Hi, the integrators who set up crop surveys for seed breeders and big farms want an aircraft from us. It's a multirotor survey drone, 1,400 mm class (motor to motor across the diagonal), that carries a hyperspectral line scanner and holds it steady about all three axes. Each integrator fits it out for one customer's site, so payloads will differ and have to be balanced afresh. Plan on 60 a year.

The first scanner measures 186 x 260 x 174 mm and weighs 4 kg with its navigation unit. It looks straight down, runs on 18 to 52 V and 45 W, and has two 1/4-20 threads 80 mm apart underneath, with a 4 mm pin hole between them. Rate the mount for 6 kg. It has to stay level when the aircraft leans 40 degrees, and turn to the horizon in hover. We need 20 minutes of hover with the scanner, at 44.4 V and 3.3 kW, because that's what their chargers and spare packs are planned around. Keep it under 32 kg ready to fly. If one rotor stops, it must still come down under control. They fly in dry, dusty weather and land on stubble up to 120 mm high. In the van it gets a floor space of 1.4 x 1.4 m, propellers on. Changing packs, stowing the aircraft and taking the scanner mount off should need no tools.

I'd like to build it for under €15,000 without the scanner, and I don't want tooling that 60 a year can't pay back. We have the usual light-aircraft workshop: machining, sheet and tube work, composites, printing, assembly and electronics benches. Outside firms do casting, moulding, coating, forming and circuit boards for us.

---

## What the field asks, in numbers

I plan on 25 kg. Adding up the pieces and wiring gives about 28.2 kg, an estimate until it is weighed, so I take the loads from that: 277 N, or 35 N per rotor of eight. Full thrust is 65 N per rotor. I also take a firm touchdown at 1 m/s.

| Choice | Option | Verdict |
|---|---|---|
| Rotors | Four single | Loses control when one stops |
| | Eight in a flat ring | Motors 1,400 x sin 22.5° = 536 mm apart; about the same disc area as below, but eight arms to fold |
| | **Four coaxial pairs** | Four arms, 712 mm propellers |
| Stowing | Arms taken off | Power plugs in every arm |
| | **Arms folded down** | Looms stay whole |
| Main plates | 3 mm aluminium or carbon | Arm sway rises into the rotors' speeds |
| | **3 mm cotton phenolic** | Sway stays below them; cheap to rout |
| Arm tube | Carbon | Saves about 0.5 kg in all, costs more |
| | **Aluminium 50 x 2** | Stock tube, takes dowels |
| Gimbal drive | Geared | Backlash shows in the scan |
| | **Direct** | No play |

With one rotor stopped, its partner gives 65 N and the opposite corner is held to the same. The other two corners can give 130 N each, so 390 N remain in balance against 277 N. With the opposite pair counted as one rotor, the load spread evenly is 277 / 6 = 46 N each, which takes 2.0 to 2.3 N m, above the motor's rated 1.9. How long the motors stand that heat has to be worked out, since it limits the descent.

## Arms that stay out of the rotors' band

The rotors turn at about 45 Hz in hover and 62 Hz at most. The tube's free length is 342 mm from sleeve to motor axis, with about 1.25 kg at the tip. A 50 x 2 tube has I = 87,000 mm⁴ and 3EI/L³ = 450 N/mm, which gives 95 Hz on a rigid root. A 40 x 2 tube would give 67 Hz. Stress is low: 130 N x 342 mm x 25 / 87,000 = 13 MPa, against a fatigue strength of about 95.

The plates decide the sway in flight. With phenolic I estimate arm modes at 24 to 35 Hz, which the rotors pass as they run up. Stiffer sheet would put them near 50 to 60 Hz. So phenolic is a requirement here as well as a saving.

## Folding at the root

A steel pin crosses each root below the arm's axis, 290 mm from the centre and just inside the tube's end. Full thrust makes 130 N x 0.41 m = 53 N m and presses the sleeve against the root block, about 50 mm above the pin, with 1.1 kN. The lock on top therefore only holds the arm's weight: a tongue and one thumb screw. Disc springs press two friction washers with 3 x 660 N to hold an unlocked arm. Its weight makes about 6 N m at the pin, which takes a friction coefficient of about 0.25; that must be measured with dust on the washers, and springs added if it falls short.

The arm swings down 65 degrees to a stop on the leg socket. With the propellers turned crosswise the aircraft then measures about 1,270 mm each way. Unfolded, with the same blade setting, it is about 1,490 mm.

## Hanging the scanner

Eight silicone dampers stand on a ring below the body and carry a floating plate, from which the gimbal hangs through the ring. The ring's opening is smaller than the plate, so a torn damper cannot drop the scanner. I estimate 16 Hz for the bounce; at 45 Hz about 1 / ((45/16)² - 1) = 14% of the vibration passes. Both plates are 5 mm thick for landings.

A bayonet with unequal pins takes the gimbal in one position only. It needs a 20 degree twist, then two thumb screws.

The legs are 750 mm long and hold the gimbal's centre 370 mm above the floor. At its worst tilt the scanner's lowest corner hangs 197 mm below that, which leaves 173 mm; 650 mm legs would leave 79 mm. In a flat landing at 1 m/s the legs give about 29 mm and the dampers 12 mm, so 132 mm remain.

## One joint, used three times

Pan, roll and tilt share housing, motor, bearings, encoder and driver board. That triples the quantity of each of these and helps the cost.

- **Torque.** A 6 kg load left 5 mm out of balance needs 6 x 9.81 x 0.005 = 0.29 N m. The motor gives 1.25 N m rated and 2.1 N m peak.
- **Balance.** Both tube clamps slide 12 mm each way, the cradle's slots give 4 mm each way, and the payload slides on a 38 mm dovetail. A payload with its weight 60 mm above its foot would still hang 48 mm below the tilt axis. Low payloads therefore stand on packing blocks, a pair for each height of 6.35, 12.7, 25.4 and 50.8 mm. Together they lift by up to 95 mm, in steps that the slots' 8 mm of travel covers. They come in the box with longer 1/4-20 screws, weigh 0.31 kg at most, which counts toward the 6 kg, and the scanner needs none.
- **Travel.** Pan turns endlessly through a slip ring. Roll works to 45 degrees and tilt to 90 each way, with rubber buffers at 48 and 93.
- **Bearings.** Two 6804 stand 27.5 mm apart between centres. In level flight 8 kg beyond the roll joint loads the front one with 78 N x 245.5 / 27.5 = 700 N, against a static rating of about 2.5 kN.

## Rotors, packs and wires

At 28.2 kg each rotor takes about 3,950 W / 8 = 494 W in hover. At 45 Hz that is at most 1.75 N m, and the motor is rated at 1.9. A 6 kg payload makes it 1.75 x 30.2 / 28.2 = 1.87 N m. Full thrust needs about 2.8 N m, assuming 85% efficiency, against a peak of 2.85. That is too tight to count as shown: a coaxial pair must be measured on the bench, and a stronger motor chosen if it runs short.

Four 6S 16 Ah packs make two strings: 44.4 V x 32 Ah = 1,420 Wh. Each arm's loom runs inside the tube. Roll and tilt wires twist inside 13 mm shaft bores, and two patch leads flex above the scanner. Motors, controllers, propellers, packs, autopilot, radios, antenna, slip ring, dampers and bearings are bought.

## Pieces at sixty a year

No piece needs a mould.

| Pieces | Material | Process and what it asks |
|---|---|---|
| Plates, walls, hatch, deck, tray, isolator plates | Phenolic laminate, 1.5 to 5 mm | Routed; flat shapes, relieved tab corners |
| Root blocks, sleeves, motor mounts, leg sockets | 7075 | Milled; rounded pockets; both mount halves alike |
| Hinge cheeks, lock tongues | 7075 | Laser cut; the cheek's pin hole and near dowel hole reamed, its dowel slot milled |
| Arm tubes; legs | 6061, 50 x 2; 7075, 20 x 1 | Sawn; arm tubes drilled in a jig |
| Housings, hubs, nuts, lids, coupling; shafts | 6061; 7075 | Turned; stator bore and bearing seat in one chucking |
| Joint heads, saddles, cradle | 6061 | Milled |
| Dropped arm, yoke | 6063 box tube | Bent soft at 80 mm radius, then aged |
| Posts and rods | 6061 | Turned, tapped at both ends |
| Packing blocks, in the box | 6061, 30 x 20 bar | Sawn, drilled |
| Hinge pins | Stainless 303 | Turned and ground |
| Rear panel, arm plug | PA12 | Nylon powder printing |
| Pads, bushes, buffers | Rubber | Cut from sheet |
| Lamp lenses | Polycarbonate | Milled |
| Circuit boards | FR4 | Bought to our layout |

## Building and servicing

Root blocks, leg sockets, radios and power board go on the lower plate first, then arms, isolator and legs. The pan joint twists in, the autopilot goes on its deck, the walls stand in their slots and the upper plate closes them. The rest of the gimbal follows. The closed cradle lines up the tilt joint and idler while their epoxy is wet. Packs and propellers come last. To reach the autopilot, the packs come out, the antenna's two cables are unplugged and cut free of their ties, eight screws release the whole battery cage, and the hatch lies under it with four screws of its own.

## Against the brief

| Target | Verdict |
|---|---|
| 1,400 mm class; 44.4 V | Met |
| 6 kg mount | Met in flight for a balanced load; landing limit below |
| Payloads balanced afresh | Not shown for all: clamps, slots and dovetail slide, but the pan balance moves with the payload's weight: by estimate 12 mm covers about 2.5 to 6 kg, and lighter payloads need ballast; packing blocks, not in the model yet, are to lift low payloads by up to 95 mm |
| Scanner's size, threads, view down | Met: 197 mm free between the trim bolts' heads, nothing under the window |
| Steady about three axes | To be tested |
| Level at 40° lean; horizon | Met: 45° and 90° each way |
| Scanner supply | Met: 50.4 V fully charged, about 1 A on a 2 A fuse |
| Under 32 kg | Met by estimate with the scanner: 28.2 kg; open with a 6 kg payload: 30.2 kg leaves 1.8 kg for sprung feet, fuses and error; to be weighed |
| 3.3 kW in hover | Missed at 28.2 kg: 3.3 x (28.2/25)^1.5 = 3.95 kW; 3.2 kg must come out, plus whatever the sprung feet and fuses add; where it can be saved is still to be found |
| 20 minutes | Missed at 28.2 kg: 80% of 1,420 Wh lasts 17 minutes; 20.7 at 25 kg, which a hover test must confirm because the power is estimated |
| One rotor stopped | Thrust suffices; motor heat to be worked out, control to be tested |
| 120 mm stubble | Met with the scanner level: 370 - 136 = 234 mm standing, about 193 mm in a flat landing at 1 m/s. Open at its worst tilt: the 132 mm leave out the plates' give and feet sinking in, so the sprung feet below must add height; a hard landing on two feet needs them too |
| 1.4 x 1.4 m | Met: about 1,270 mm |
| No tools | Met: buckles, plugs, thumb screws |
| Dust | To be tested |
| €15,000; tooling | Not costed; parts and hours must be added up before release; no moulds, and stock tube, routed sheet and the shared joint serve it |

Weak spots still open:

- **Hard landings.** At 1 m/s with 6 kg aboard, about 800 N beyond the roll joint puts 7.1 kN on its front bearing and about 195 MPa in the dropped arm, near yield. The autopilot must be set to touch down at 0.25 m/s, which gives about 2.3 kN. A flat 1 m/s landing stresses the legs to about 350 MPa; one on two feet may bend them and tip the aircraft with its rotors turning. Sprung, damped feet must take up both landings and keep the roll bearing under 2.5 kN; their stroke must come on top of the legs' length and has to be worked out and drop-tested, and they add weight. The model that follows lacks these feet, the packing blocks with their screws, the tray's added standoffs and the fuses asked for below, and the saving of 3.2 kg; all of them hold up its release.
- **Vibration.** With hinge and root included, I estimate the arm's own mode at 71 Hz. The packs may bounce at 43 to 67 Hz, right in the rotors' band, so the tray needs more standoffs under it to lift that above 62 Hz. The first airframe gets a tap test.
- **Power.** The motor bus has no fuse, since a blown one would drop the aircraft. Against fire from a shorted loom, each speed controller's feed must get its own fuse on the power board, sized above the 30 A peak, and the board must be laid out afresh for all eight; if one blows, only one rotor stops. A short-circuit test must show that it blows before the packs' own protection cuts off all eight. The arming button only inhibits the motors; unplugging the packs isolates them.

design.py (build123d, millimetres) builds the pieces and their assembly, and ends with product, the parts list, where each made piece names the folder of its shop programs. Its other words: bodies: what moves as one, the first standing still; joins: how the copies of a body hold; joints: a tree, each at 0 in the pose drawn; stops: copies that meet at the end of a range; order: each copy with the way it comes from, and how far; show: about six seconds of the product at work; yearly: how many are made in a year; spec: the ratings, loads, sizes and flows of such a product; drives: what moves each axis; tools: tool points with their payload; balances: it walks, flies, swims or balances; harnesses: wires and cables with their ends, holds and runs, cut to length. Part 1 of 4:

FILE: design.py
"""Coaxial eight-rotor survey drone, 1400 mm class, with a line scanner in a three-axis gimbal."""

from math import cos, radians, sin, tan

from build123d import *


# ---- Threads and edges
# Fixed screws in metal and the shaft nuts are set with threadlocker; lock nuts and thumb screws have nylon inserts
PITCH = {2.5: 0.45, 3: 0.5, 4: 0.7, 5: 0.8, 6.35: 1.27}
CLEAR = {2.5: 2.9, 3: 3.4, 4: 4.5, 5: 5.5, 6.35: 6.8}
SINK = {3: 7, 4: 9.3}  # countersinks for ISO 10642
LEAD_IN = 0.5
DOWEL_D = 4

# ---- Layout: +y is forward
ARM_Z = 766  # arm axes above the floor
MOTOR_R = 700
ARM_ANGLES = (45, 135, 225, 315)
UPPER_BLADES = (58, 18, -35, 104)
LOWER_BLADES = (-38, -50, -35, 48)
PAN, ROLL, TILT = -7, -6, 4
ROLL_SWING, TILT_SWING = 48, 93  # to the buffers; the controller works to 45 and 90
FOLD = 65  # the arms fold down beside the legs

# ---- Centre frame
BLOCK = 54  # width and height of a root block
PLATE_T = 3  # cotton phenolic: its give keeps the arms' sway slower than the rotors, so no stiffer sheet may replace it
FLOOR_Z, ROOF_Z = ARM_Z - BLOCK / 2, ARM_Z + BLOCK / 2
BELLY_Z, TOP_Z = FLOOR_Z - PLATE_T, ROOF_Z + PLATE_T
BODY_W = 330
LOBE_W, LOBE_R = 60, 279
WALL_T, WALL_AT, WALL_L = 2, 161, 243
TAB_L, TAB_AT, SLOT_W = 24, 92, 2.2
HATCH, HATCH_T, HATCH_OPENING = (140, 156), 1.5, (116, 128)
PANEL, PANEL_WALL = (140, 52, 14), 2
BUTTON_D, BUTTON_X = 12, 0  # arming button
SERVICE_X, PANEL_OPENING = 24, (76, 30)  # USB socket for logs and firmware
NUT_HOLE = 4.2  # M3 broaching nut
BIG_GROMMET = (30, 25, 35)  # hole, bore, flange
SMALL_GROMMET, LEAD_GROMMET = (14, 4, 18), (12, 7, 16)  # these face the sky, and close round their wires


def corners(x, y):
    return [(x, y), (-x, y), (-x, -y), (x, -y)]


def circle_of(radius, angles):
    return [(radius * cos(radians(a)), radius * sin(radians(a))) for a in angles]


def on_arms(points):
    """Points given along one arm, on all four."""
    return [tuple(Vector(p).rotate(Axis.Z, a))[:2] for a in ARM_ANGLES for p in points]


STANDOFFS = corners(138, 76) + corners(54, 86)
HATCH_SCREWS = corners(64, 71)
PANEL_SCREWS = corners(56, 16)
PACK_LEAD_HOLES = [(side * x, 148) for side in (1, -1) for x in (58, 104)]

# ---- Avionics
POWER_BOARD, POWER_BOARD_T, POWER_BOARD_HOLE = 130, 2, 18
BOARD_POSTS = corners(40, 57)
PACK_TERMINALS = {"VBAT": ((1, 2), (7, 57)), "GND": ((22, 23), (27, 57))}  # M5 studs: numbers right and left, place
HUB_X, POWER_PORT_Y, SIGNAL_PORT_Y = 33, -20, 12  # upright sockets beside the autopilot
SPACER_H, DECK_POST_H, DECK_T = 4, 20, 2
POWER_BOARD_Z = FLOOR_Z + SPACER_H
DECK_Z = POWER_BOARD_Z + POWER_BOARD_T + DECK_POST_H
AUTOPILOT, AUTOPILOT_SCREWS = (44, 84, 20), corners(16, 36)
MODULE, MODULE_SCREWS = (56, 34, 13), [(-22, 0), (8, 0)]  # case of a radio or the receiver
AERIAL_X, AERIAL_HOLE, AERIAL_LENGTHS = 20, 9, (78, 96)
RADIOS = [Location((-139, -5, FLOOR_Z), -90), Location((62, -132, FLOOR_Z))]
RECEIVER = Location((-62, -132, FLOOR_Z), 180)
CLIP_R, CLIP_EAR, LOOM_D = 184, 12, 9.5  # P-clip on each arm loom, which is 9.7 across
LEAD_D = LEAD_GROMMET[1]  # P-clip on each wire of a pack lead, which is 7.2 across
LEAD_CLIPS = [Location((side * x, y, FLOOR_Z), side * turn) for side in (1, -1) for x, y, turn in ((24, 100, 60), (50, 106, 235))]

# ---- Battery cage and antenna
PACK = (66, 195, 76)
PACK_X = (115, 47, -47, -115)
PAIR_X, PACK_PITCH = (PACK_X[0] + PACK_X[1]) / 2, PACK_X[0] - PACK_X[1]
PACK_SOCKET_Z = 52  # QS8
TRAY, TRAY_TAIL, TRAY_Z = (310, 216), (72, 148), TOP_Z + SPACER_H
PAD, PAD_T, PAD_HOLE = (132, 196), 1, 8  # a driver reaches the tray's screws through the holes
CAGE_Z = TRAY_Z + PLATE_T
PACK_Z = CAGE_Z + PAD_T
PACK_WALL, PACK_WALL_Y, PACK_WINDOW = (140, 91), 103, (44, 54)  # takes packs up to 202 long and 81 high
WINDOW_BEVEL = 1.5  # the gauge of a sliding pack rides over it
PACK_STOP, PACK_STOP_TAB, PACK_STOP_X = (72, 16), 20, PACK_X[1] - (PACK[0] + SLOT_W) / 2
TIE_ROD_X, TIE_ROD_Z = 64, 86
STRAP_W, STRAP_T, STRAP_Y = 20, 1.2, 50
ANTENNA_Y, ANTENNA_Z = -115, 901
ANTENNA_D, DOME_D, ANTENNA_H = 104, 72, 26
MAST_POSTS = [(0, ANTENNA_Y - 24), (0, ANTENNA_Y + 24)]
ANTENNA_SCREWS = [(26, 0), (-26, 0)]
COMPASS_X = -12  # socket of the compass in the antenna's case

# ---- Arm root: x runs outward from the centre, z = 0 on the arm's axis
BLOCK_IN, HINGE_FACE = 200, 280
ROOT_SCREW_Y = 22
ROOT_SCREWS = [(x, y) for x in (232, 271) for y in (ROOT_SCREW_Y, -ROOT_SCREW_Y)]
TUNNEL_W, TUNNEL_Z = 34, (-24, 18)  # cable way
BLOCK_WINDOW, BLOCK_RECESS, RECESS_DEPTH = (206, 262), (204, 252), 8.5
PIN_D, PIN_X, PIN_Z = 6, 290, -27
CHEEK_T, CHEEK_SCREWS = 3, [(260, -17), (271, 6)]
CHEEK_DOWELS, SHORT_DOWEL = [(273, -8), (259, 7)], 8  # they locate the pin and carry the thrust's moment in shear
DOWEL_SLOT_W, DOWEL_FLOAT = DOWEL_D + 0.03, 0.3  # the cheek's slot for the far dowel points at the near one; room each way
BLOCK_FLANGE, ROOT_THREAD, TONGUE_THREAD = 8, 10, 7.5
FRICTION_D, FRICTION_T = 16, 0.5  # pressed by the disc springs, the two washers hold the arm's weight
DISC_SPRING, DISC_T, DISC_CONE, DISC_TRAVEL = (6.2, 12.5), 0.7, 0.3, 0.225  # DIN 2093 A 12.5
DISC_STACK = 3  # nested under each nut
PIN_NUT_AT = BLOCK / 2 + CHEEK_T + DISC_STACK * DISC_T + DISC_CONE - DISC_TRAVEL
TUBE_D, TUBE_IN, TUBE_OUT = 50, 298, 656
TUBE_WALL, SLEEVE_DOWEL_X = 2, TUBE_IN + 7  # the tube starts beyond the hinge pin and the tongue's screws
SLEEVE_W, SLEEVE_HEAD, SLEEVE_D, SLEEVE_END = BLOCK - 2 * FRICTION_T, SLEEVE_DOWEL_X + 6, TUBE_D + 5, TUBE_IN + 60
ABUTMENT_Z, SLEEVE_RELIEF = 19, 0.3  # the sleeve meets the block only at the top, far from the pin
SLEEVE_TOP, SLEEVE_BOTTOM = BLOCK / 2 + PLATE_T, -23
KNUCKLE_R, HEEL = 8.5, (3, 8)
TONGUE_T, TONGUE_W, TONGUE_X, LOCK_X = 4, 28, 294, 270
TONGUE_SCREWS = [(TONGUE_X, 8), (TONGUE_X, -8)]
SOCKET_D, SLEEVE_WAY = TUBE_D + 0.2, 36  # bond gap, cable way
THUMB_L = 16

# ---- Arm tip: origin on the motor axis
MOUNT_H, MOUNT_W, MOUNT_NOSE, MOUNT_GAP = 23, 51, 40, 0.25
CLAMP_X, CLAMP_W, CLAMP_EAR = (-84, TUBE_OUT - MOTOR_R), TUBE_D + 20, 8
MOUNT_SHOULDER = CLAMP_X[1] + 2  # the clamp's end wall steps down to the motor's seat
EAR_BLEND, EAR_SPOT_FACE = 5.2, 8
CLAMP_SCREW_X, CLAMP_SCREW_Y, MOUNT_DOWEL_X = (-77, -53), TUBE_D / 2 + 5.5, -64
BUSH_L, MOUNT_WAY = 6, 32
ROOM_X, ROOM_W, SEAT_T, WAY_RUN_OUT = (-41, 36), 43, 3.5, 1.5
SIDE_WINDOW_X, SIDE_WINDOW_H = (-32, 8), 9
PHASE_X, PHASE_SLOT = 26, (20, 9)
ESC, ESC_FIN, ESC_EAR, ESC_X, ESC_SCREWS = (58, 34, 13), 4, 8, -9, [(-24, 13), (24, -13)]
LAMP_BOARD, LAMP_SCREWS, LAMP_WAY = (20, 28), [(0, 10), (0, -10)], 10
LENS = (24, 32, 11)
BOARD_T = 1.6
MOTOR_D, MOTOR_H = 87, 30
MOTOR_SCREWS = circle_of(18, ARM_ANGLES)  # 4 x M4 on PCD 36
PROP_SCREWS = circle_of(10, ARM_ANGLES)  # 4 x M3 on PCD 20
HUB_H, BLADE_Z, BLADE_BOLT = 13, 6.5, 34
BLADE = [(48, 22, 6.2, 0), (66, 34, 7, 12), (90, 56, 7, 20), (120, 67, 6.5, 17.5), (160, 64, 5.5, 13.5), (220, 54, 4.2, 10),
         (280, 41, 3, 8), (330, 27, 2, 7), (348, 18, 1.4, 6.5), (356, 9, 1, 6)]  # radius, chord, thickness, pitch angle

# ---- Legs: lengths run along the leg from the belly
LEG_R, LEG_SPLAY, LEG_D, LEG_WALL, LEG_L = 262, 20, 20, 1, 750
LEG_BORE, SPOT_FACE = LEG_D + 0.05, 10
BARREL_D, BARREL = 26, (12, 62)
LEG_RIB, RIB_BLEND = (21, 9), 8.5  # on the barrel's inner side; a bolt draws its slit shut on the leg
LEG_BOLT, LEG_FLAT = (55, 16.5), 4  # along the leg and off its axis
SLIT_W, SLIT_SAW, SLIT_FROM, SLIT_OFF = 1.5, 40, 38, 28
LEG_FLANGE_X, LEG_FLANGE_T, LEG_BOSS = (226 - LEG_R, HINGE_FACE - LEG_R), 5, (-11, 28)
FOOT_R, FOOT_H = 14, 24
FOOT_FLOOR = (BELLY_Z - FOOT_R) / cos(radians(LEG_SPLAY)) - BARREL[0] - LEG_L

# ---- Isolator and payload coupling
ISOLATOR_W, ISOLATOR_Z, ISOLATOR_OPENING = 210, 677, 124
ISOLATOR_T = 5  # ring and floating plate carry the whole gimbal in a landing
ISOLATOR_POSTS = corners(96, 96)
DAMPERS = corners(56, 88) + corners(88, 56)
DAMPER_D, DAMPER_H = 20, 40
SNUBBER_D, SWAY = 12, 4  # rubber sleeves on the posts end the floating plate's sway
FLOAT_Z = ISOLATOR_Z + ISOLATOR_T + DAMPER_H
COUPLING_D, COUPLING_OD, COUPLING_FLANGE, COUPLING_FLAT = 64, 74, (92, 7), 36.5
COUPLING_SCREWS = circle_of(41.5, ARM_ANGLES)
BAYONET_PINS, BAYONET_TURN = {0: 6, 180: 4}, 20  # angle and diameter: unequal, so that the gimbal goes in one way only

# ---- Gimbal joint, the same for pan, roll and tilt: z = 0 on the housing's output face
JOINT_D, HOUSING_L, HEAD_TOP, LID_T = 80, 36, 58, 2.5
STATOR_D, STATOR_BORE, STACK_Z, WINDING_H, ROTOR_BORE = 70, 51, (10.5, 28.5), 5, 40
BEARING_BORE, BEARING_D, BEARING_W = 20, 32, 7  # 6804
BEARING_Z, BEARING_LIP, BEARING_BOSS, SHOULDER_D = (1.5, 29), 29.5, 36, 23.5
WAVE_SPRING, WAVE_T, WAVE_FREE, WAVE_FITTED = (26.4, 31.6), 0.4, 2.4, 1.4
REAR_SEAT = BEARING_W + WAVE_FITTED  # the front bearing is bonded and locates the shaft; a wave spring preloads the rear one with 55 N
SPRING_LIP, COLLAR_D, COLLAR_Z = 28, 34, 38.3
END_WALL, SHIELD_Z = 2.5, (34.5, 37.5)
FLANGE_D, FLANGE_Z = 44, (-6.5, -0.5)
FLANGE_SCREWS = circle_of(17, ARM_ANGLES)  # 4 x M4 on PCD 34
STOP_R, STOP_PIN = 19, (10, 3)  # a pin in the flange runs in a groove of the housing, between two rubber buffers; pan has neither
STOP_ARC, STOP_W, STOP_DEPTH, STOP_BOSS = 130, 4, 4, 48
SHAFT_D, SHAFT_BORE, SHAFT_END, RELIEF_D, RELIEF_Z = BEARING_BORE - 0.01, 13, 43, 18.5, (34.5, 36.5)
KEY_W, KEY_L, KEY_Z, KEY_FLOOR = 3, 10, 19, 8.2  # DIN 6885
NUT_D, NUT_FLATS, NUT_Z, MAGNET_BORE, MAGNET_D = 27, 24, (36, 38, 40.5, 46.5), 23, 29
RIM_SCREW_R, HEAD_SCREW_HOLE, HEAD_THREAD, LID_THREAD = 37.5, 2.7, 9, 7
HEAD_SCREWS = circle_of(RIM_SCREW_R, ARM_ANGLES)
LID_SCREWS = circle_of(RIM_SCREW_R, (70, 180, 290))
NOTCH_W = 5.2  # the lids pass the heads of the head screws
JOINT_BOARD_D, JOINT_BOARD_HOLE, JOINT_BOARD_Z = 68, 30, 40
BOARD_BOSS_ANGLES = (35, 160, 275)
JOINT_BOARD_SCREWS = circle_of(30, BOARD_BOSS_ANGLES)
MOTOR_LEAD, MOTOR_LEAD_D = (-16, 23), 7
LUG_Z, LUG_SHOULDER, LUG_END, LUG_SCREW, LUG_WAY = 48, 44, 72, 60, 12
SPIGOT_Z, SPIGOT_BORE, SPIGOT_PADS, SPIGOT_PIN_Z, SPIGOT_FLOOR = (64, 84), 59, 49, 75, 62
SPIGOT_PILOT_Z = HEAD_TOP - 1.5
SLIP_RING_SCREWS, PAN_FEED, PAN_FEED_D = circle_of(15, (60, 180, 300)), (23.6, 0), 11
IDLER_D, IDLER_BORE, IDLER_FLOOR, CIRCLIP_T = 48, 43, 12, 1.2
IDLER_FLOAT = 1.5  # each way, for the tolerance of the bent yoke
IDLER_FACE, IDLER_DEPTH = FLANGE_Z[1] + IDLER_FLOAT, BEARING_Z[0] + BEARING_W + IDLER_FLOAT

# ---- Gimbal links: origin in the middle of the tilt axis
GIMBAL_Z = 370  # keeps 173 mm free under the scanner at its worst tilt
BAR_W, BAR_H, BAR_WALL, BAR_CORNER, BAR_BEND = 40, 20, 1.5, 4, 80  # tube of dropped arm and yoke
DROP, DROP_LEAN, DROP_UPRIGHT, DROP_NOSE = 230, 55, 40, 50
SADDLE, SADDLE_WEB, SADDLE_PILOT, SADDLE_GAP, CAP_WEB = (50, 58), 4.5, 2, 0.4, 4.5
SADDLE_SCREWS = corners(18, 24.5)  # 0.5 N m; slackened, they let the tube slide by BAR_TRIM each way
PAN_SHIFT, ROLL_SHIFT = 40, 10  # in balance, the dropped arm stands this far forward in its saddle, and the yoke toward the idler
BAR_WAY, BAR_TRIM = 16, 12
BAR_SLOT = (BAR_WAY + 2 * BAR_TRIM, 14)  # keeps the wires' way open over the whole trim
COAX_D, LOOP_D = 1.13, 3  # micro coax; the sleeved supply lead to the scanner
CONDUIT_BORE, CONDUIT_D = 2, 3.6  # keeps the scanner's coax from kinking at its plug
BAR_OFFSET = -FLANGE_Z[0] + SADDLE_WEB + BAR_H / 2  # output face to the tube's axis
YOKE_Y, TILT_X = 192, 114.5
YOKE_X, ROLL_Y = TILT_X + LUG_Z, YOKE_Y + BAR_OFFSET
DROP_Y, PAN_Z = ROLL_Y + LUG_Z, GIMBAL_Z + DROP + BAR_OFFSET
DROP_SLANT = (DROP - LUG_SHOULDER - DROP_UPRIGHT - BAR_BEND) / cos(radians(DROP_LEAN))
DROP_LEVEL = DROP_Y - BAR_BEND - DROP_SLANT * sin(radians(DROP_LEAN)) + DROP_NOSE
SIDE_X, SIDE_T, SIDE_W, SIDE_Z, SIDE_TRIM = 101.5, 12, 30, (-116, 68), 4
SIDE_WEB = TILT_X + FLANGE_Z[0] - SIDE_X
LAP_Z, LAP_SCREWS = 48, [(8, 58), (-8, 58)]
ARCH_TOP, ARCH_R = 112, 42
ARCH_SLOTS = [(-36, 52), (18, 40)]  # centre, length
BASE_T, BASE_W, BASE_THREAD = 8, 36, 10
DOVETAIL, DOVETAIL_H, JAW_H = (38, 120, 8), 4, 5  # Arca-type plate
DOVE_TAPER, DOVE_BEVEL = (2, 15), 1.5  # the plate's ends find the clamp and wedge its slack jaw open
JAW_X, JAW_T, JAW_BITE, DOVE_LAND, JAW_SCREWS = 40, 7, 0.05, 0.5, [(28, 10), (28, -10)]
SENSOR, SENSOR_SCREWS, SENSOR_PIN_Y = (186, 260, 174), [(0, 40), (0, -40)], 22  # 1/4-20 UNC
SENSOR_COUNTERBORE = (12, 4)
STOP_SCREWS = [(9, 25), (9, -25)]  # their heads keep a slack plate in the clamp, and the scanner off the yoke
STOP_HOLES = [(x, y + step * y / abs(y)) for x, y in STOP_SCREWS for step in (0, 10, 20)]  # shorter payloads slide 24 each way
SENSOR_Z = SIDE_Z[0] + DOVETAIL[2]
NAV, NAV_X = (90, 150, 32), -28
IMU, IMU_X, IMU_SCREWS, IMU_THREAD = (26, 26, 12), 56, [(9, 9), (-9, -9)], 6

UP = (Align.CENTER, Align.CENTER, Align.MIN)
DOWN = (Align.CENTER, Align.CENTER, Align.MAX)
X, Y, Z = Vector(1, 0, 0), Vector(0, 1, 0), Vector(0, 0, 1)

# ---- Sockets of the bought units: plug, middle of the mouth, way out, row of pins
MOUTHS = {"QS8": (25.4, 12.4, 14.2), "MR60": (19.4, 8.4, 8.1), "JST PH 4": (10, 4.7, 4.6), "USB-C": (8.4, 2.6, 6.6),
          **{f"JST GH {pins}": (1.25 * pins + 1.5, 4.4, 3.1) for pins in (2, 4, 6, 10)}}
SMA_D, SMA_L, STUB = 6.35, 10, 7
BARRELS = {"SMA": SMA_D, "M8 3": 8}
CONTACTS = {"QS8": (2, 13, 8), "MR60": (3, 5.8, 3.5)}  # count, pitch, diameter
PORT_Z = 12
PACK_PORT = ("QS8", (0, PACK[1] / 2, PACK_SOCKET_Z), Y, X)
PHASE_PORT, ESC_PADS = ("MR60", (6, 4, 0), -Z, X), (-10, -4, 0)
AUTOPILOT_PORTS = {
    "throttle": ("JST GH 10", (AUTOPILOT[0] / 2, SIGNAL_PORT_Y, PORT_Z), X, Y),
    "power A": ("JST GH 6", (AUTOPILOT[0] / 2, POWER_PORT_Y, PORT_Z), X, Y),
    "CAN": ("JST GH 4", (-AUTOPILOT[0] / 2, SIGNAL_PORT_Y, PORT_Z), -X, Y),
    "power B": ("JST GH 6", (-AUTOPILOT[0] / 2, POWER_PORT_Y, PORT_Z), -X, Y),
    "control": ("JST GH 6", (-AUTOPILOT[0] / 2, -3, PORT_Z), -X, Y),
    "USB": ("JST GH 4", (AUTOPILOT[0] / 2, -34, PORT_Z), X, Y),
    "compass": ("JST GH 4", (-AUTOPILOT[0] / 2, -34, PORT_Z), -X, Y),
    "telemetry": ("JST GH 6", (12, -AUTOPILOT[1] / 2, PORT_Z), -Y, X),
    "GNSS": ("JST GH 6", (-12, -AUTOPILOT[1] / 2, PORT_Z), -Y, X),
    "button": ("JST GH 2", (0, -AUTOPILOT[1] / 2, PORT_Z), -Y, X),
}
RADIO_PORT = ("JST GH 6", (0, MODULE[1] / 2, MODULE[2] / 2), Y, X)
RECEIVER_PORTS = {
    "data": ("JST GH 6", (-14, -MODULE[1] / 2, MODULE[2] / 2), -Y, -X),
    "antenna": ("SMA", (-MODULE[0] / 2 - STUB, -8, MODULE[2] / 2), -X, Y),
    "payload": ("SMA", (-MODULE[0] / 2 - STUB, 8, MODULE[2] / 2), -X, Y),
}
ANTENNA_PORT, COMPASS_PORT = ("SMA", (0, 0, -STUB), -Z, X), ("JST GH 4", (COMPASS_X, 0, 0), -Z, Y)
IMU_PORT = ("JST PH 4", (IMU[0] / 2, 0, IMU[2] / 2), X, Y)
NAV_PORTS = {"supply": ("M8 3", (NAV[0] / 2 + STUB, -60, NAV[2] / 2), X, Y), "antenna": ("SMA", (-NAV[0] / 2 - STUB, 50, NAV[2] / 2), -X, Y)}
ARM_SOCKETS = {  # under the dropped arm's nose: place, hole, thread, flats, length, bore
    "SMA": ((0, 10), 6.5, SMA_D, 8, 10, 4.6),
    "M8 3": ((8, 32), 10.2, 10, 12, 8, 8),
}
SOCKET_BACK, PANEL_NUT_T = 4.5, 2


# ---- Features that many pieces share
def facing(point, way):
    """A place whose z axis points that way."""
    return Location(Plane(Vector(point), z_dir=way))


def level(points, z):
    return [(x, y, z) for x, y in points]


def block(xs, ys, zs, mode=Mode.ADD):
    with Locations((xs[0], ys[0], zs[0])):
        Box(xs[1] - xs[0], ys[1] - ys[0], zs[1] - zs[0], align=Align.MIN, mode=mode)


def across(width):
    return -width / 2, width / 2


def bores(points, out, d, depth, mode=Mode.SUBTRACT):
    """Holes in a face that looks along out."""
    with Locations(*[facing(p, out) for p in points]):
        Cylinder(d / 2, depth, align=DOWN, mode=mode)


def tapped(points, out, d, depth):
    """Blind threads; the tap drill runs two pitches further."""
    bores(points, out, d, depth)
    bores(points, out, d - PITCH[d], depth + 2 * PITCH[d])


def cones(points, out, d, mouth):
    """Countersinks and lead-ins of 90 degrees."""
    with Locations(*[facing(p, out) for p in points]):
        Cone(d / 2, mouth / 2, (mouth - d) / 2, align=DOWN, mode=Mode.SUBTRACT)


def sockets(*ports):
    for plug, mouth, out, row in ports:
        if plug in BARRELS:
            bores([mouth], out, BARRELS[plug], STUB, Mode.ADD)
            bores([mouth], out, BARRELS[plug] - 2, 2)
        else:
            with Locations(Plane(mouth, row, out)):
                Box(*MOUTHS[plug], align=DOWN, mode=Mode.SUBTRACT)
                if plug in CONTACTS:
                    count, pitch, d = CONTACTS[plug]
                    with GridLocations(pitch, 0, count, 1):
                        Cylinder(d / 2, MOUTHS[plug][2], align=DOWN)


def half_section(points):
    """The profile of a round piece, from diameters and heights."""
    with BuildSketch(Plane.XZ) as profile:
        Polygon(*[(d / 2, z) for d, z in points], align=None)
    return profile.sketch


def turned(points):
    with BuildPart() as piece:
        revolve(half_section(points), Axis.Z)
    return piece.part


def ring(bore, outside, z0, z1):
    return turned([(bore, z0), (outside, z0), (outside, z1), (bore, z1)])


def round_holes(points, d):
    with Locations(*points):
        Circle(d / 2, mode=Mode.SUBTRACT)


def tab_slots(points, rotation=0):
    with Locations(*points):
        SlotCenterToCenter(TAB_L, SLOT_W, rotation, mode=Mode.SUBTRACT)


def tab(x):
    """A tab on the lower edge of a wall, with its cutter reliefs."""
    with Locations((x, 0)):
        Rectangle(TAB_L, 2 * PLATE_T)
    round_holes([(x + end, 0) for end in across(TAB_L)], CLEAR[3])


def spot(place, x=0, y=0, z=0):
    return list((place * Pos(x, y, z)).position)


def heading(place, way):
    return list(Vector(spot(place, *way)) - place.position)


# ---- Centre frame
def frame_outline():
    with BuildSketch() as outline:
        Rectangle(BODY_W, BODY_W)
        for angle in ARM_ANGLES[:2]:
            RectangleRounded(2 * LOBE_R, LOBE_W, 3, rotation=angle)
        fillet(outline.vertices().filter_by(lambda v: v.center().length < BLOCK_IN + 20), 30)
        with PolarLocations(WALL_AT, 4), Locations(Rot(0, 0, 90)):
            tab_slots([(TAB_AT, 0), (-TAB_AT, 0)])
        round_holes(on_arms(ROOT_SCREWS), CLEAR[4])
        round_holes(STANDOFFS, CLEAR[3])
    return outline.sketch


MODULE_HOLES = [tuple(spot(place, *p)[:2]) for place in (*RADIOS, RECEIVER) for p in MODULE_SCREWS]
CLIP_SCREWS = on_arms([(CLIP_R, CLIP_EAR)]) + [tuple(spot(clip, y=CLIP_EAR)[:2]) for clip in LEAD_CLIPS]


def make_lower_plate():
    with BuildPart() as plate:
        with BuildSketch():
            add(frame_outline())
            round_holes(BOARD_POSTS + MODULE_HOLES + CLIP_SCREWS, CLEAR[3])
            round_holes(ISOLATOR_POSTS, CLEAR[4])
            round_holes([tuple(spot(place, AERIAL_X)[:2]) for place in RADIOS], AERIAL_HOLE)
            round_holes([(0, 0)], BIG_GROMMET[0])
        extrude(amount=PLATE_T)
    return plate.part


def make_upper_plate():
    with BuildPart() as plate:
        with BuildSketch():
            add(frame_outline())
            RectangleRounded(*HATCH_OPENING, 14, mode=Mode.SUBTRACT)
            round_holes(HATCH_SCREWS, NUT_HOLE)
            round_holes(on_arms([(LOCK_X, 0)]), CLEAR[5])
            round_holes(PACK_LEAD_HOLES, LEAD_GROMMET[0])
            round_holes([(0, ANTENNA_Y)], SMALL_GROMMET[0])
        extrude(amount=PLATE_T)
    return plate.part


def make_side_wall():
    with BuildPart() as wall:
        with BuildSketch():
            Rectangle(WALL_L, BLOCK - 0.1)
            with Locations((TAB_AT, 0), (-TAB_AT, 0)):
                Rectangle(TAB_L, BLOCK + 2 * PLATE_T)
            for end in across(TAB_L):
                round_holes(corners(TAB_AT + end, BLOCK / 2), CLEAR[3])  # cutter reliefs
        extrude(amount=WALL_T)
    return wall.part


def make_rear_wall():
    with BuildPart() as wall:
        add(make_side_wall())
        with BuildSketch():
            RectangleRounded(*PANEL_OPENING, 8)
        extrude(amount=WALL_T, mode=Mode.SUBTRACT)
        bores(level(PANEL_SCREWS, WALL_T), Z, CLEAR[3], WALL_T)
    return wall.part


def make_rear_panel():
    width, height, depth = PANEL
    with BuildPart() as panel:
        for inset, mode in ((0, Mode.ADD), (PANEL_WALL, Mode.SUBTRACT)):
            with BuildSketch():
                RectangleRounded(width - 2 * inset, height - 2 * inset, 8 - inset)
            extrude(amount=depth - inset, taper=12, mode=mode)
        fillet(panel.edges().group_by(Axis.Z)[-1], 2)
        bores(level(PANEL_SCREWS, 0), -Z, 8, depth - 1, Mode.ADD)
        bores(level(PANEL_SCREWS, 0), -Z, 2.3, 10)
        bores([(BUTTON_X, 0, depth), (SERVICE_X, 0, depth)], Z, BUTTON_D + 0.4, PANEL_WALL)
    return panel.part


def make_hatch():
    with BuildPart() as hatch:
        with BuildSketch():
            RectangleRounded(*HATCH, 6)
            round_holes(HATCH_SCREWS, CLEAR[3])
        extrude(amount=HATCH_T)
    return hatch.part


def make_deck():
    x, y = BOARD_POSTS[0]
    with BuildPart() as deck:
        with BuildSketch() as plan:
            Rectangle(AUTOPILOT[0], 2 * y)
            with Locations((0, y), (0, -y)):
                Rectangle(2 * x + 12, 12)
            fillet(plan.vertices(), 5)
            round_holes(BOARD_POSTS + AUTOPILOT_SCREWS, CLEAR[3])
        extrude(amount=DECK_T)
    return deck.part


POSTS = {  # diameter, length, thread, thread depth
    "standoff": (6, BLOCK, 3, 8),
    "deck_post": (6, DECK_POST_H, 3, 7),
    "tie_rod": (6, 2 * PACK_WALL_Y - WALL_T, 3, 8),
    "mast_post": (8, ANTENNA_Z - PLATE_T - CAGE_Z, 3, 8),
    "isolator_post": (8, BELLY_Z - ISOLATOR_Z - ISOLATOR_T, 4, 9),
}


def post(d, length, thread, depth):
    with BuildPart() as rod:
        Cylinder(d / 2, length, align=UP)
        chamfer(rod.edges(), 0.3)
        tapped([(0, 0, length)], Z, thread, depth)
        tapped([(0, 0, 0)], -Z, thread, depth)
    return rod.part


def make_standoff():
    return post(*POSTS["standoff"])


def make_deck_post():
    return post(*POSTS["deck_post"])


def make_tie_rod():
    return post(*POSTS["tie_rod"])


def make_mast_post():
    return post(*POSTS["mast_post"])


def make_isolator_post():
    return post(*POSTS["isolator_post"])


def make_power_board():
    with BuildPart() as board:
        with BuildSketch():
            Rectangle(POWER_BOARD, POWER_BOARD)
            round_holes([(0, 0)], POWER_BOARD_HOLE)
            round_holes(BOARD_POSTS, 3.2)
        extrude(amount=POWER_BOARD_T)
    return board.part


# ---- Battery cage
STRAP_SPAN = PACK_PITCH + PACK[0]


def make_tray():
    with BuildPart() as tray:
        with BuildSketch() as plan:
            Rectangle(*TRAY)
            Rectangle(*TRAY_TAIL, align=(Align.CENTER, Align.MAX))
            fillet(plan.vertices(), 8)
            tab_slots([p for x in PACK_X[:2] for p in corners(x, PACK_WALL_Y)])
            tab_slots(corners(PACK_STOP_X, PACK_STOP_TAB), 90)
            with Locations(*[p for side in across(STRAP_SPAN + STRAP_T) for p in corners(PAIR_X + side, STRAP_Y)]):
                SlotCenterToCenter(STRAP_W, SLOT_W, rotation=90, mode=Mode.SUBTRACT)
            with Locations((PAIR_X, 0), (-PAIR_X, 0)):
                RectangleRounded(100, 60, 12, mode=Mode.SUBTRACT)
            round_holes(STANDOFFS + MAST_POSTS, CLEAR[3])
            round_holes([(0, ANTENNA_Y)], SMALL_GROMMET[0])
        extrude(amount=PLATE_T)
        cones(level(STANDOFFS, PLATE_T), Z, CLEAR[3], SINK[3])
    return tray.part


def make_pack_wall():
    with BuildPart() as wall:
        with BuildSketch() as face:
            Rectangle(*PACK_WALL, align=(Align.CENTER, Align.MIN))
            fillet(face.vertices().group_by(Axis.Y)[-1], 6)
            for x in across(PACK_PITCH):
                tab(x)
                with Locations((x, PAD_T + PACK[2] / 2)):
                    RectangleRounded(*PACK_WINDOW, 7, mode=Mode.SUBTRACT)
            round_holes([(TIE_ROD_X, TIE_ROD_Z), (-TIE_ROD_X, TIE_ROD_Z)], CLEAR[3])
        extrude(amount=WALL_T)
        windows = wall.faces().sort_by(Axis.Z)[-1].inner_wires().sort_by(SortBy.LENGTH)[-2:]
        chamfer(windows.edges(), WINDOW_BEVEL)
    return wall.part


def make_pack_stop():
    with BuildPart() as stop:
        with BuildSketch() as face:
            Rectangle(*PACK_STOP, align=(Align.CENTER, Align.MIN))
            fillet(face.vertices().group_by(Axis.Y)[-1], 6)
            for x in (PACK_STOP_TAB, -PACK_STOP_TAB):
                tab(x)
        extrude(amount=WALL_T)
    return stop.part


def make_pack_pad():
    with BuildPart() as pad:
        with BuildSketch():
            RectangleRounded(*PAD, 6)
            RectangleRounded(100, 60, 12, mode=Mode.SUBTRACT)
            round_holes([(x - PAIR_X, y) for x, y in STANDOFFS if x > 0], PAD_HOLE)
        extrude(amount=PAD_T)
    return pad.part


def make_antenna_bridge():
    posts = [(x, y - ANTENNA_Y) for x, y in MAST_POSTS]
    with BuildPart() as bridge:
        with BuildSketch():
            Circle(DOME_D / 2)
            round_holes(posts + ANTENNA_SCREWS, CLEAR[3])
            with Locations((COMPASS_X / 2, 0)):
                SlotCenterToCenter(-COMPASS_X, 14, mode=Mode.SUBTRACT)
        extrude(amount=PLATE_T)
        cones(level(posts, PLATE_T), Z, CLEAR[3], SINK[3])
    return bridge.part


# ---- Arms
def make_root_block():
    half = BLOCK / 2
    with BuildPart() as root:
        block((BLOCK_IN, HINGE_FACE), across(BLOCK), across(BLOCK))
        with BuildSketch(Plane.YZ.offset(BLOCK_IN)), Locations((0, sum(TUNNEL_Z) / 2)):
            RectangleRounded(TUNNEL_W, TUNNEL_Z[1] - TUNNEL_Z[0], 7)
        extrude(amount=HINGE_FACE - BLOCK_IN, mode=Mode.SUBTRACT)
        with BuildSketch(), Locations((sum(BLOCK_WINDOW) / 2, 0)):
            RectangleRounded(BLOCK_WINDOW[1] - BLOCK_WINDOW[0], TUNNEL_W + 1, 7)
        extrude(amount=half, both=True, mode=Mode.SUBTRACT)
        for side in (1, -1):
            with BuildSketch(Plane.XZ.offset(side * half)), Locations((sum(BLOCK_RECESS) / 2, 0)):
                RectangleRounded(BLOCK_RECESS[1] - BLOCK_RECESS[0], BLOCK - 2 * BLOCK_FLANGE, 7)
            extrude(amount=-side * RECESS_DEPTH, mode=Mode.SUBTRACT)
            bores(level(ROOT_SCREWS[:2], side * half), Z * side, 4, BLOCK_FLANGE)
            tapped(level(ROOT_SCREWS[2:], side * half), Z * side, 4, ROOT_THREAD)
            bores([(x, side * half, z) for x, z in CHEEK_SCREWS], Y * side, 5, half)
            for d, depth in ((DOWEL_D, SHORT_DOWEL - CHEEK_T), (DOWEL_D - 0.2, SHORT_DOWEL - CHEEK_T + 1)):
                bores([(x, side * half, z) for x, z in CHEEK_DOWELS], Y * side, d, depth)
        bores([(LOCK_X, 0, half)], Z, 5, half)
    return root.part


NEAR_DOWEL, FAR_DOWEL = map(Vector, CHEEK_DOWELS)
DOWEL_SLOT_ENDS = [FAR_DOWEL + (NEAR_DOWEL - FAR_DOWEL).normalized() * end for end in (DOWEL_FLOAT, -DOWEL_FLOAT)]


def make_hinge_cheek():
    with BuildPart() as cheek:
        with BuildSketch() as face:
            Polygon((253, 14), (253, -26), (HINGE_FACE + 2, -26), (HINGE_FACE + 2, PIN_Z - 8), (PIN_X + 8, PIN_Z - 8),
                    (PIN_X + 8, PIN_Z + 8), (HINGE_FACE + 2, 14), align=None)
            fillet(face.vertices(), 3)
            round_holes(CHEEK_SCREWS, CLEAR[5])
            round_holes([NEAR_DOWEL], DOWEL_D)
            SlotCenterPoint(FAR_DOWEL, DOWEL_SLOT_ENDS[0], DOWEL_SLOT_W, mode=Mode.SUBTRACT)
            round_holes([(PIN_X, PIN_Z)], PIN_D)
        extrude(amount=CHEEK_T)
    return cheek.part


def knuckle_point(out, along):
    """A point on the sleeve's heel, from the pin: out toward the stop face, and along that face."""
    a = radians(FOLD)
    return PIN_X - out * cos(a) + along * sin(a), PIN_Z - out * sin(a) - along * cos(a)


def make_arm_sleeve():
    reach = PIN_X - HINGE_FACE
    with BuildPart() as sleeve:
        with BuildSketch(Plane.XZ):
            Polygon((HINGE_FACE, SLEEVE_TOP), (HINGE_FACE, SLEEVE_BOTTOM), (PIN_X - KNUCKLE_R, PIN_Z - 4), knuckle_point(KNUCKLE_R + 0.5, -2),
                    knuckle_point(reach, HEEL[0]), knuckle_point(reach, HEEL[1]), (SLEEVE_HEAD, PIN_Z - 4), (SLEEVE_HEAD, SLEEVE_TOP), align=None)
        extrude(amount=SLEEVE_W / 2, both=True)
        chamfer(sleeve.edges().filter_by(Axis.X).group_by(Axis.Z)[-1], (SLEEVE_W - TONGUE_W) / 2)
        block((HINGE_FACE, HINGE_FACE + SLEEVE_RELIEF), across(SLEEVE_W), (PIN_Z, ABUTMENT_Z), Mode.SUBTRACT)
        bores([(SLEEVE_END, 0, 0)], X, SLEEVE_D, SLEEVE_END - SLEEVE_HEAD, Mode.ADD)
        bores([(SLEEVE_END, 0, 0)], X, SOCKET_D, SLEEVE_END - TUBE_IN)
        bores([(SLEEVE_END, 0, 0)], X, SLEEVE_WAY, SLEEVE_END - HINGE_FACE)
        cones([(SLEEVE_END, 0, 0)], X, SOCKET_D, SOCKET_D + 2 * LEAD_IN)
        bores([(PIN_X, SLEEVE_W / 2, PIN_Z)], Y, PIN_D, SLEEVE_W)
        tapped(level(TONGUE_SCREWS, SLEEVE_TOP), Z, 4, TONGUE_THREAD)
        bores([(SLEEVE_DOWEL_X, 0, SLEEVE_TOP)], Z, DOWEL_D, SLEEVE_TOP)
    return sleeve.part


def make_lock_tongue():
    with BuildPart() as tongue:
        with BuildSketch() as plan:
            with Locations((SLEEVE_HEAD, 0)):
                Rectangle(SLEEVE_HEAD - LOCK_X + 11, TONGUE_W, align=(Align.MAX, Align.CENTER))
            fillet(plan.vertices().group_by(Axis.X)[0], 10)
            fillet(plan.vertices().group_by(Axis.X)[-1], 2)
            round_holes(TONGUE_SCREWS, CLEAR[4])
            round_holes([(LOCK_X, 0)], CLEAR[5])
        extrude(amount=TONGUE_T)
    return tongue.part


PIN_FIT, PIN_SHOULDER, PIN_END = PIN_D - 0.05, BLOCK / 2 + CHEEK_T + DISC_STACK * DISC_T - 0.2, BLOCK / 2 + CHEEK_T + 10
PIN_THREAD, PIN_RELIEF = 5, (3.8, PIN_SHOULDER, PIN_SHOULDER + 1.2)
PIN_TIP = [(PIN_THREAD - 2 * LEAD_IN, PIN_END), (PIN_THREAD, PIN_END - LEAD_IN), (PIN_THREAD, PIN_SHOULDER), (PIN_FIT - 0.4, PIN_SHOULDER),
           (PIN_FIT, PIN_SHOULDER - 0.2)]


def make_hinge_pin():
    relief = ring(PIN_RELIEF[0], PIN_D + 1, *PIN_RELIEF[1:])
    with BuildPart() as pin:
        revolve(half_section([(0, PIN_END), *PIN_TIP, (PIN_FIT, 0), (0, 0)]), Axis.Z)
        add(relief, mode=Mode.SUBTRACT)
        mirror(about=Plane.XY)
    return pin.part


TUBE_HOLE = DOWEL_D + 0.2
TUBE_HOLES = [(SLEEVE_DOWEL_X, 1), (MOTOR_R + MOUNT_DOWEL_X, 1), (MOTOR_R + MOUNT_DOWEL_X, -1)]  # along the arm, top or bottom


def make_arm_tube():
    with BuildPart() as tube:
        with BuildSketch(Plane.YZ.offset(TUBE_IN)):
            Circle(TUBE_D / 2)
            Circle(TUBE_D / 2 - TUBE_WALL, mode=Mode.SUBTRACT)
        extrude(amount=TUBE_OUT - TUBE_IN)
        for x, side in TUBE_HOLES:
            bores([(x, 0, side * TUBE_D / 2)], Z * side, TUBE_HOLE, TUBE_WALL + 2)
    return tube.part


def make_loom_bush():
    """Slit rubber: it is opened round the laid loom and pushed in flush with the tube's end, where the mount keeps it."""
    outside = TUBE_D - 2 * TUBE_WALL + 0.1
    with BuildPart() as bush:
        with BuildSketch():
            Circle(outside / 2)
            Circle(LOOM_D / 2, mode=Mode.SUBTRACT)
            Rectangle(outside, 0.4, align=(Align.MIN, Align.CENTER), mode=Mode.SUBTRACT)
        extrude(amount=BUSH_L)
    return bush.part


def make_motor_mount():
    """One half; the other is the same piece, turned over about the arm."""
    back, front = CLAMP_X
    with BuildPart() as mount:
        block((MOUNT_SHOULDER, MOUNT_NOSE), across(MOUNT_W), (0, MOUNT_H))
        chamfer(mount.edges().filter_by(Axis.Z).group_by(Axis.X)[-1], 12)
        with BuildSketch(Plane.YZ.offset(back)) as clamp:
            Circle(SLEEVE_D / 2)
            Rectangle(CLAMP_W, 2 * CLAMP_EAR)
            fillet(clamp.vertices().filter_by(lambda v: abs(v.X) < SLEEVE_D / 2), EAR_BLEND)
        extrude(amount=MOUNT_SHOULDER - back)
        split(bisect_by=Plane.XY.offset(MOUNT_GAP))
        bores([(x, CLAMP_SCREW_Y, MOUNT_H) for x in CLAMP_SCREW_X], Z, EAR_SPOT_FACE, MOUNT_H - CLAMP_EAR)
        bores([(back, 0, 0)], -X, TUBE_D, front - back)
        bores([(back, 0, 0)], -X, MOUNT_WAY, ROOM_X[0] - back + WAY_RUN_OUT)
        with BuildSketch() as room:
            with Locations((sum(ROOM_X) / 2, 0)):
                Rectangle(ROOM_X[1] - ROOM_X[0], ROOM_W)
            fillet(room.vertices().group_by(Axis.X)[-1], 14)
            fillet(room.vertices().group_by(Axis.X)[0], 5.5)
        extrude(amount=MOUNT_H - SEAT_T, mode=Mode.SUBTRACT)
        block(SIDE_WINDOW_X, across(MOUNT_W), (0, SIDE_WINDOW_H), Mode.SUBTRACT)
        block((ROOM_X[1] - 1, MOUNT_NOSE), across(LAMP_WAY), (0, LAMP_WAY / 2), Mode.SUBTRACT)
        with BuildSketch():
            with Locations((PHASE_X, 0)):
                SlotOverall(*PHASE_SLOT, rotation=90)
            Circle(11)
        extrude(amount=MOUNT_H, mode=Mode.SUBTRACT)
        bores(level(MOTOR_SCREWS, MOUNT_H), Z, CLEAR[4], SEAT_T)
        bores([(x, CLAMP_SCREW_Y, CLAMP_EAR) for x in CLAMP_SCREW_X], Z, CLEAR[4], CLAMP_EAR)
        bores([(x, -CLAMP_SCREW_Y, MOUNT_H) for x in CLAMP_SCREW_X], Z, 4, MOUNT_H)
        bores([(MOUNT_DOWEL_X, 0, SLEEVE_D / 2)], Z, DOWEL_D, SLEEVE_D / 2)
        for (x, z), side in zip(ESC_SCREWS, (-1, 1)):
            bores([(ESC_X + x, side * MOUNT_W / 2, abs(z))], Y * side, 3, 6)
        bores([(MOUNT_NOSE, 0, LAMP_SCREWS[0][1])], X, 2.5, 6)
    return mount.part


def make_lamp_board():
    with BuildPart() as board:
        with BuildSketch():
            Rectangle(*LAMP_BOARD)
            round_holes(LAMP_SCREWS, 2.7)
        extrude(amount=BOARD_T)
    return board.part


LENS_GAP, LENS_SEAT, LENS_BEVEL, LENS_ROOF = 0.2, 4, 2, 3  # the gap lets the screws press the board


def make_lamp_lens():
    width, height, depth = LENS
    with BuildPart() as lens:
        with BuildSketch(Plane.XY.offset(LENS_GAP)):
            RectangleRounded(width, height, 3)
        extrude(amount=LENS_SEAT - LENS_GAP)
        with BuildSketch(Plane.XY.offset(LENS_SEAT)):
            RectangleRounded(width - 1, 14, 5)
        extrude(amount=depth - LENS_SEAT)
        chamfer(lens.edges().group_by(Axis.Z)[-1], LENS_BEVEL)
        with BuildSketch():
            RectangleRounded(LAMP_BOARD[0] + 1.4, LAMP_BOARD[1] + 1.4, 1.6)
        extrude(amount=BOARD_T, mode=Mode.SUBTRACT)
        with BuildSketch():
            RectangleRounded(width - 4.5, 11, 3)
        extrude(amount=depth - LENS_ROOF, mode=Mode.SUBTRACT)
        bores(level(LAMP_SCREWS, LENS_SEAT), Z, CLEAR[2.5], LENS_SEAT)
    return lens.part


# ---- Legs
LEG_WAY = Vector(sin(radians(LEG_SPLAY)), 0, -cos(radians(LEG_SPLAY)))
SLIT_PLANE = Plane((0, 0, 0), LEG_WAY, Y)


def make_leg_socket():
    with BuildPart() as socket:
        block((LEG_BOSS[0], LEG_FLANGE_X[1]), across(LEG_BOSS[1]), (-30, 0))
        split(bisect_by=Plane(LEG_WAY * BARREL[0], z_dir=-LEG_WAY))
        with BuildSketch(Plane(LEG_WAY * BARREL[0], SLIT_PLANE.y_dir, LEG_WAY)) as barrel:
            Circle(BARREL_D / 2)
            Rectangle(*LEG_RIB, align=(Align.MIN, Align.CENTER))
            fillet(barrel.vertices().filter_by(lambda v: 0 < v.X < BARREL_D / 2), RIB_BLEND)
        extrude(amount=BARREL[1] - BARREL[0])
        split(bisect_by=Plane.YZ.offset(LEG_BOSS[0]))
        block(LEG_FLANGE_X, across(BLOCK), (-LEG_FLANGE_T, 0))
        mouth, bolt = [LEG_WAY * BARREL[1]], SLIT_PLANE.from_local_coords(LEG_BOLT)
        bores(mouth, LEG_WAY, LEG_BORE, BARREL[1] - BARREL[0])
        cones(mouth, LEG_WAY, LEG_BORE, LEG_BORE + 2 * LEAD_IN)
        with BuildSketch(), Locations((-23, 0)):
            RectangleRounded(16, 30, 6.5)
        extrude(amount=-LEG_FLANGE_T, mode=Mode.SUBTRACT)
        bores([(x - LEG_R, y, 0) for x, y in ROOT_SCREWS], Z, CLEAR[4], LEG_FLANGE_T)
        for side in (Y, -Y):
            bores([bolt + side * BARREL_D / 2], side, SPOT_FACE, BARREL_D / 2 - LEG_FLAT)
            bores([bolt + side * BARREL_D / 2], side, CLEAR[4], BARREL_D / 2)
        with BuildSketch(SLIT_PLANE), Locations((BARREL[1], SLIT_OFF)):
            SlotCenterToCenter(2 * (BARREL[1] - SLIT_FROM), SLIT_SAW)
        extrude(amount=SLIT_W / 2, both=True, mode=Mode.SUBTRACT)
    return socket.part


def make_leg():
    with BuildPart() as leg:
        with BuildSketch():
            Circle(LEG_D / 2)
            Circle(LEG_D / 2 - LEG_WALL, mode=Mode.SUBTRACT)
        extrude(amount=LEG_L)
    return leg.part

# ---- Isolator and coupling
def make_isolator_ring():
    with BuildPart() as plate:
        with BuildSketch():
            RectangleRounded(ISOLATOR_W, ISOLATOR_W, 9)
            round_holes([(0, 0)], ISOLATOR_OPENING)
            round_holes(ISOLATOR_POSTS + DAMPERS, CLEAR[4])
        extrude(amount=ISOLATOR_T)
    return plate.part


def make_floating_plate():
    with BuildPart() as plate:
        with BuildSketch() as plan:
            Rectangle(ISOLATOR_W - 10, ISOLATOR_W - 10)
            round_holes(ISOLATOR_POSTS, SNUBBER_D + 2 * SWAY)
            fillet(plan.vertices(), 2)
            round_holes([(0, 0)], SPIGOT_BORE)
            round_holes(COUPLING_SCREWS + DAMPERS, CLEAR[4])
        extrude(amount=ISOLATOR_T)
    return plate.part


COUPLING_TOP = FLOAT_Z - PAN_Z


def make_coupling_socket():
    flange_d, flange_t = COUPLING_FLANGE
    with BuildPart() as socket:
        revolve(half_section([(COUPLING_D, SPIGOT_Z[0] + 1), (COUPLING_D + 2, SPIGOT_Z[0]), (COUPLING_OD, SPIGOT_Z[0]),
                              (COUPLING_OD, COUPLING_TOP - flange_t), (flange_d, COUPLING_TOP - flange_t), (flange_d, COUPLING_TOP),
                              (COUPLING_D, COUPLING_TOP)]), Axis.Z)
        bores(level(COUPLING_SCREWS, COUPLING_TOP), Z, 4, flange_t)
        for side in (Y, -Y):
            bores([side * COUPLING_OD / 2 + Z * SPIGOT_PIN_Z], side, SPOT_FACE + 2, COUPLING_OD / 2 - COUPLING_FLAT)
            bores([side * COUPLING_OD / 2 + Z * SPIGOT_PIN_Z], side, CLEAR[5], 10)
        for angle, d in BAYONET_PINS.items():
            side = X.rotate(Axis.Z, angle)
            bores([side * COUPLING_OD / 2 + Z * SPIGOT_PIN_Z], side, d, 10)
    return socket.part


SPIGOT_D = COUPLING_D - 0.1
SPIGOT_OUTSIDE = [(SPIGOT_D - 2 * LEAD_IN, SPIGOT_Z[1]), (SPIGOT_D, SPIGOT_Z[1] - LEAD_IN), (SPIGOT_D, SPIGOT_Z[0]), (69, SPIGOT_Z[0]),
                  (69, HEAD_TOP + LID_T), (JOINT_D, HEAD_TOP + LID_T), (JOINT_D, HEAD_TOP)]
HEAD_PILOT = STATOR_D - 0.12
SPIGOT_PILOT = [(HEAD_PILOT, HEAD_TOP), (HEAD_PILOT, SPIGOT_PILOT_Z + LEAD_IN), (HEAD_PILOT - 2 * LEAD_IN, SPIGOT_PILOT_Z)]
SLIP_RING_HOLE = 14
BAYONET_ENTRY = (SPIGOT_D + SPIGOT_BORE) / 4 * sin(radians(BAYONET_TURN))


def lid_openings():
    with BuildSketch(Plane.XY.offset(HEAD_TOP)) as openings:
        with PolarLocations(JOINT_D / 2, 4, ARM_ANGLES[0]):
            SlotCenterToCenter(JOINT_D - 2 * RIM_SCREW_R, NOTCH_W)
        with Locations(*LID_SCREWS):
            Circle(CLEAR[2.5] / 2)
    return openings.sketch


def bayonet_slot(angle, d):
    """Down from the spigot's rim, then round to the pin's seat."""
    with BuildSketch(Plane.YZ.rotated((0, 0, angle)).offset(SPIGOT_PADS / 2)) as slot:
        with Locations((BAYONET_ENTRY / 2, SPIGOT_PIN_Z)):
            SlotCenterToCenter(BAYONET_ENTRY, d + 0.2)
        with Locations((BAYONET_ENTRY, SPIGOT_Z[1])):
            RectangleRounded(d + 1.2, 2 * (SPIGOT_Z[1] - SPIGOT_PIN_Z) + d + 0.2, d / 2)
            RegularPolygon(d / 2 + 2.5, 4)  # lead-in
    return slot.sketch


def make_coupling_spigot():
    """Also the lid of the pan joint, piloted in its head and held by all seven screws of its rim.
    After a twist it hangs on the bayonet pins; two thumb screws then draw its pads against the socket's wall."""
    with BuildPart() as spigot:
        revolve(half_section(SPIGOT_OUTSIDE + SPIGOT_PILOT + [(SLIP_RING_HOLE, SPIGOT_PILOT_Z), (SLIP_RING_HOLE, SPIGOT_FLOOR),
                                                              (SPIGOT_PADS - 1, SPIGOT_FLOOR), (SPIGOT_PADS - 1, SPIGOT_Z[1])]), Axis.Z)
        with BuildSketch(Plane.XY.offset(SPIGOT_FLOOR)) as room:
            Circle(SPIGOT_BORE / 2)
            Rectangle(JOINT_D, SPIGOT_PADS, mode=Mode.INTERSECT)
            fillet(room.vertices().filter_by(lambda v: abs(v.Y) > 1), 6.5)
        extrude(amount=SPIGOT_Z[1] - SPIGOT_FLOOR, mode=Mode.SUBTRACT)
        for pin in BAYONET_PINS.items():
            extrude(bayonet_slot(*pin), amount=10, mode=Mode.SUBTRACT)
        bores(level(LID_SCREWS + HEAD_SCREWS, HEAD_TOP), -Z, HEAD_SCREW_HOLE, LID_T)
        bores(level(SLIP_RING_SCREWS, SPIGOT_PILOT_Z), -Z, 2.5, SPIGOT_FLOOR - SPIGOT_PILOT_Z)
        bores([(*PAN_FEED, SPIGOT_PILOT_Z)], -Z, PAN_FEED_D, SPIGOT_FLOOR - SPIGOT_PILOT_Z)
        bores([(0, COUPLING_D / 2, SPIGOT_PIN_Z)], Y, 5, COUPLING_D)
    return spigot.part


# ---- Gimbal joint
HOUSING_INSIDE = [(STATOR_D + 2 * LEAD_IN, HOUSING_L), (STATOR_D, HOUSING_L - LEAD_IN), (STATOR_D, STACK_Z[0]), (STATOR_D - 2, STACK_Z[0])]
BOSS_TOP = BEARING_Z[0] + BEARING_W
HOUSING_SEAT = [(BEARING_D + 2 * LEAD_IN, BOSS_TOP), (BEARING_D, BOSS_TOP - LEAD_IN), (BEARING_D, BEARING_Z[0]), (BEARING_LIP, BEARING_Z[0]),
                (BEARING_LIP, 0)]
HOUSING_OUTSIDE = [(JOINT_D - 8, 0), (JOINT_D - 5, 1.5), (JOINT_D - 5, 20), (JOINT_D, 22.5), (JOINT_D, HOUSING_L)]


def stop_groove(start):
    with BuildSketch(mode=Mode.PRIVATE) as groove:
        with BuildLine(mode=Mode.PRIVATE):
            arc = CenterArc((0, 0), STOP_R, start, STOP_ARC - start)
        SlotArc(arc, STOP_W)
    return groove.sketch


def make_joint_housing():
    winding_room = [(STATOR_D - 2, END_WALL), (STOP_BOSS, END_WALL), (STOP_BOSS, BOSS_TOP)]
    with BuildPart() as housing:
        revolve(half_section(HOUSING_OUTSIDE + HOUSING_INSIDE + winding_room + HOUSING_SEAT), Axis.Z)
        extrude(stop_groove(-STOP_ARC), amount=STOP_DEPTH, dir=Z, mode=Mode.SUBTRACT)
        tapped(level(HEAD_SCREWS, HOUSING_L), Z, 2.5, HEAD_THREAD)
    return housing.part


def buffer(swing):
    """Fills one end of the stop groove, up to where the pin stands at that swing."""
    groove = stop_groove(swing)
    with BuildPart() as pad:
        with BuildSketch():
            add(groove)
            with PolarLocations(STOP_R, 1, swing), Locations((0, STOP_PIN[1] / 2)):
                Rectangle(2 * STOP_W, STOP_W, align=(Align.CENTER, Align.MAX), mode=Mode.SUBTRACT)
        extrude(amount=STOP_DEPTH)
    return pad.part


def make_roll_buffer():
    return buffer(ROLL_SWING)
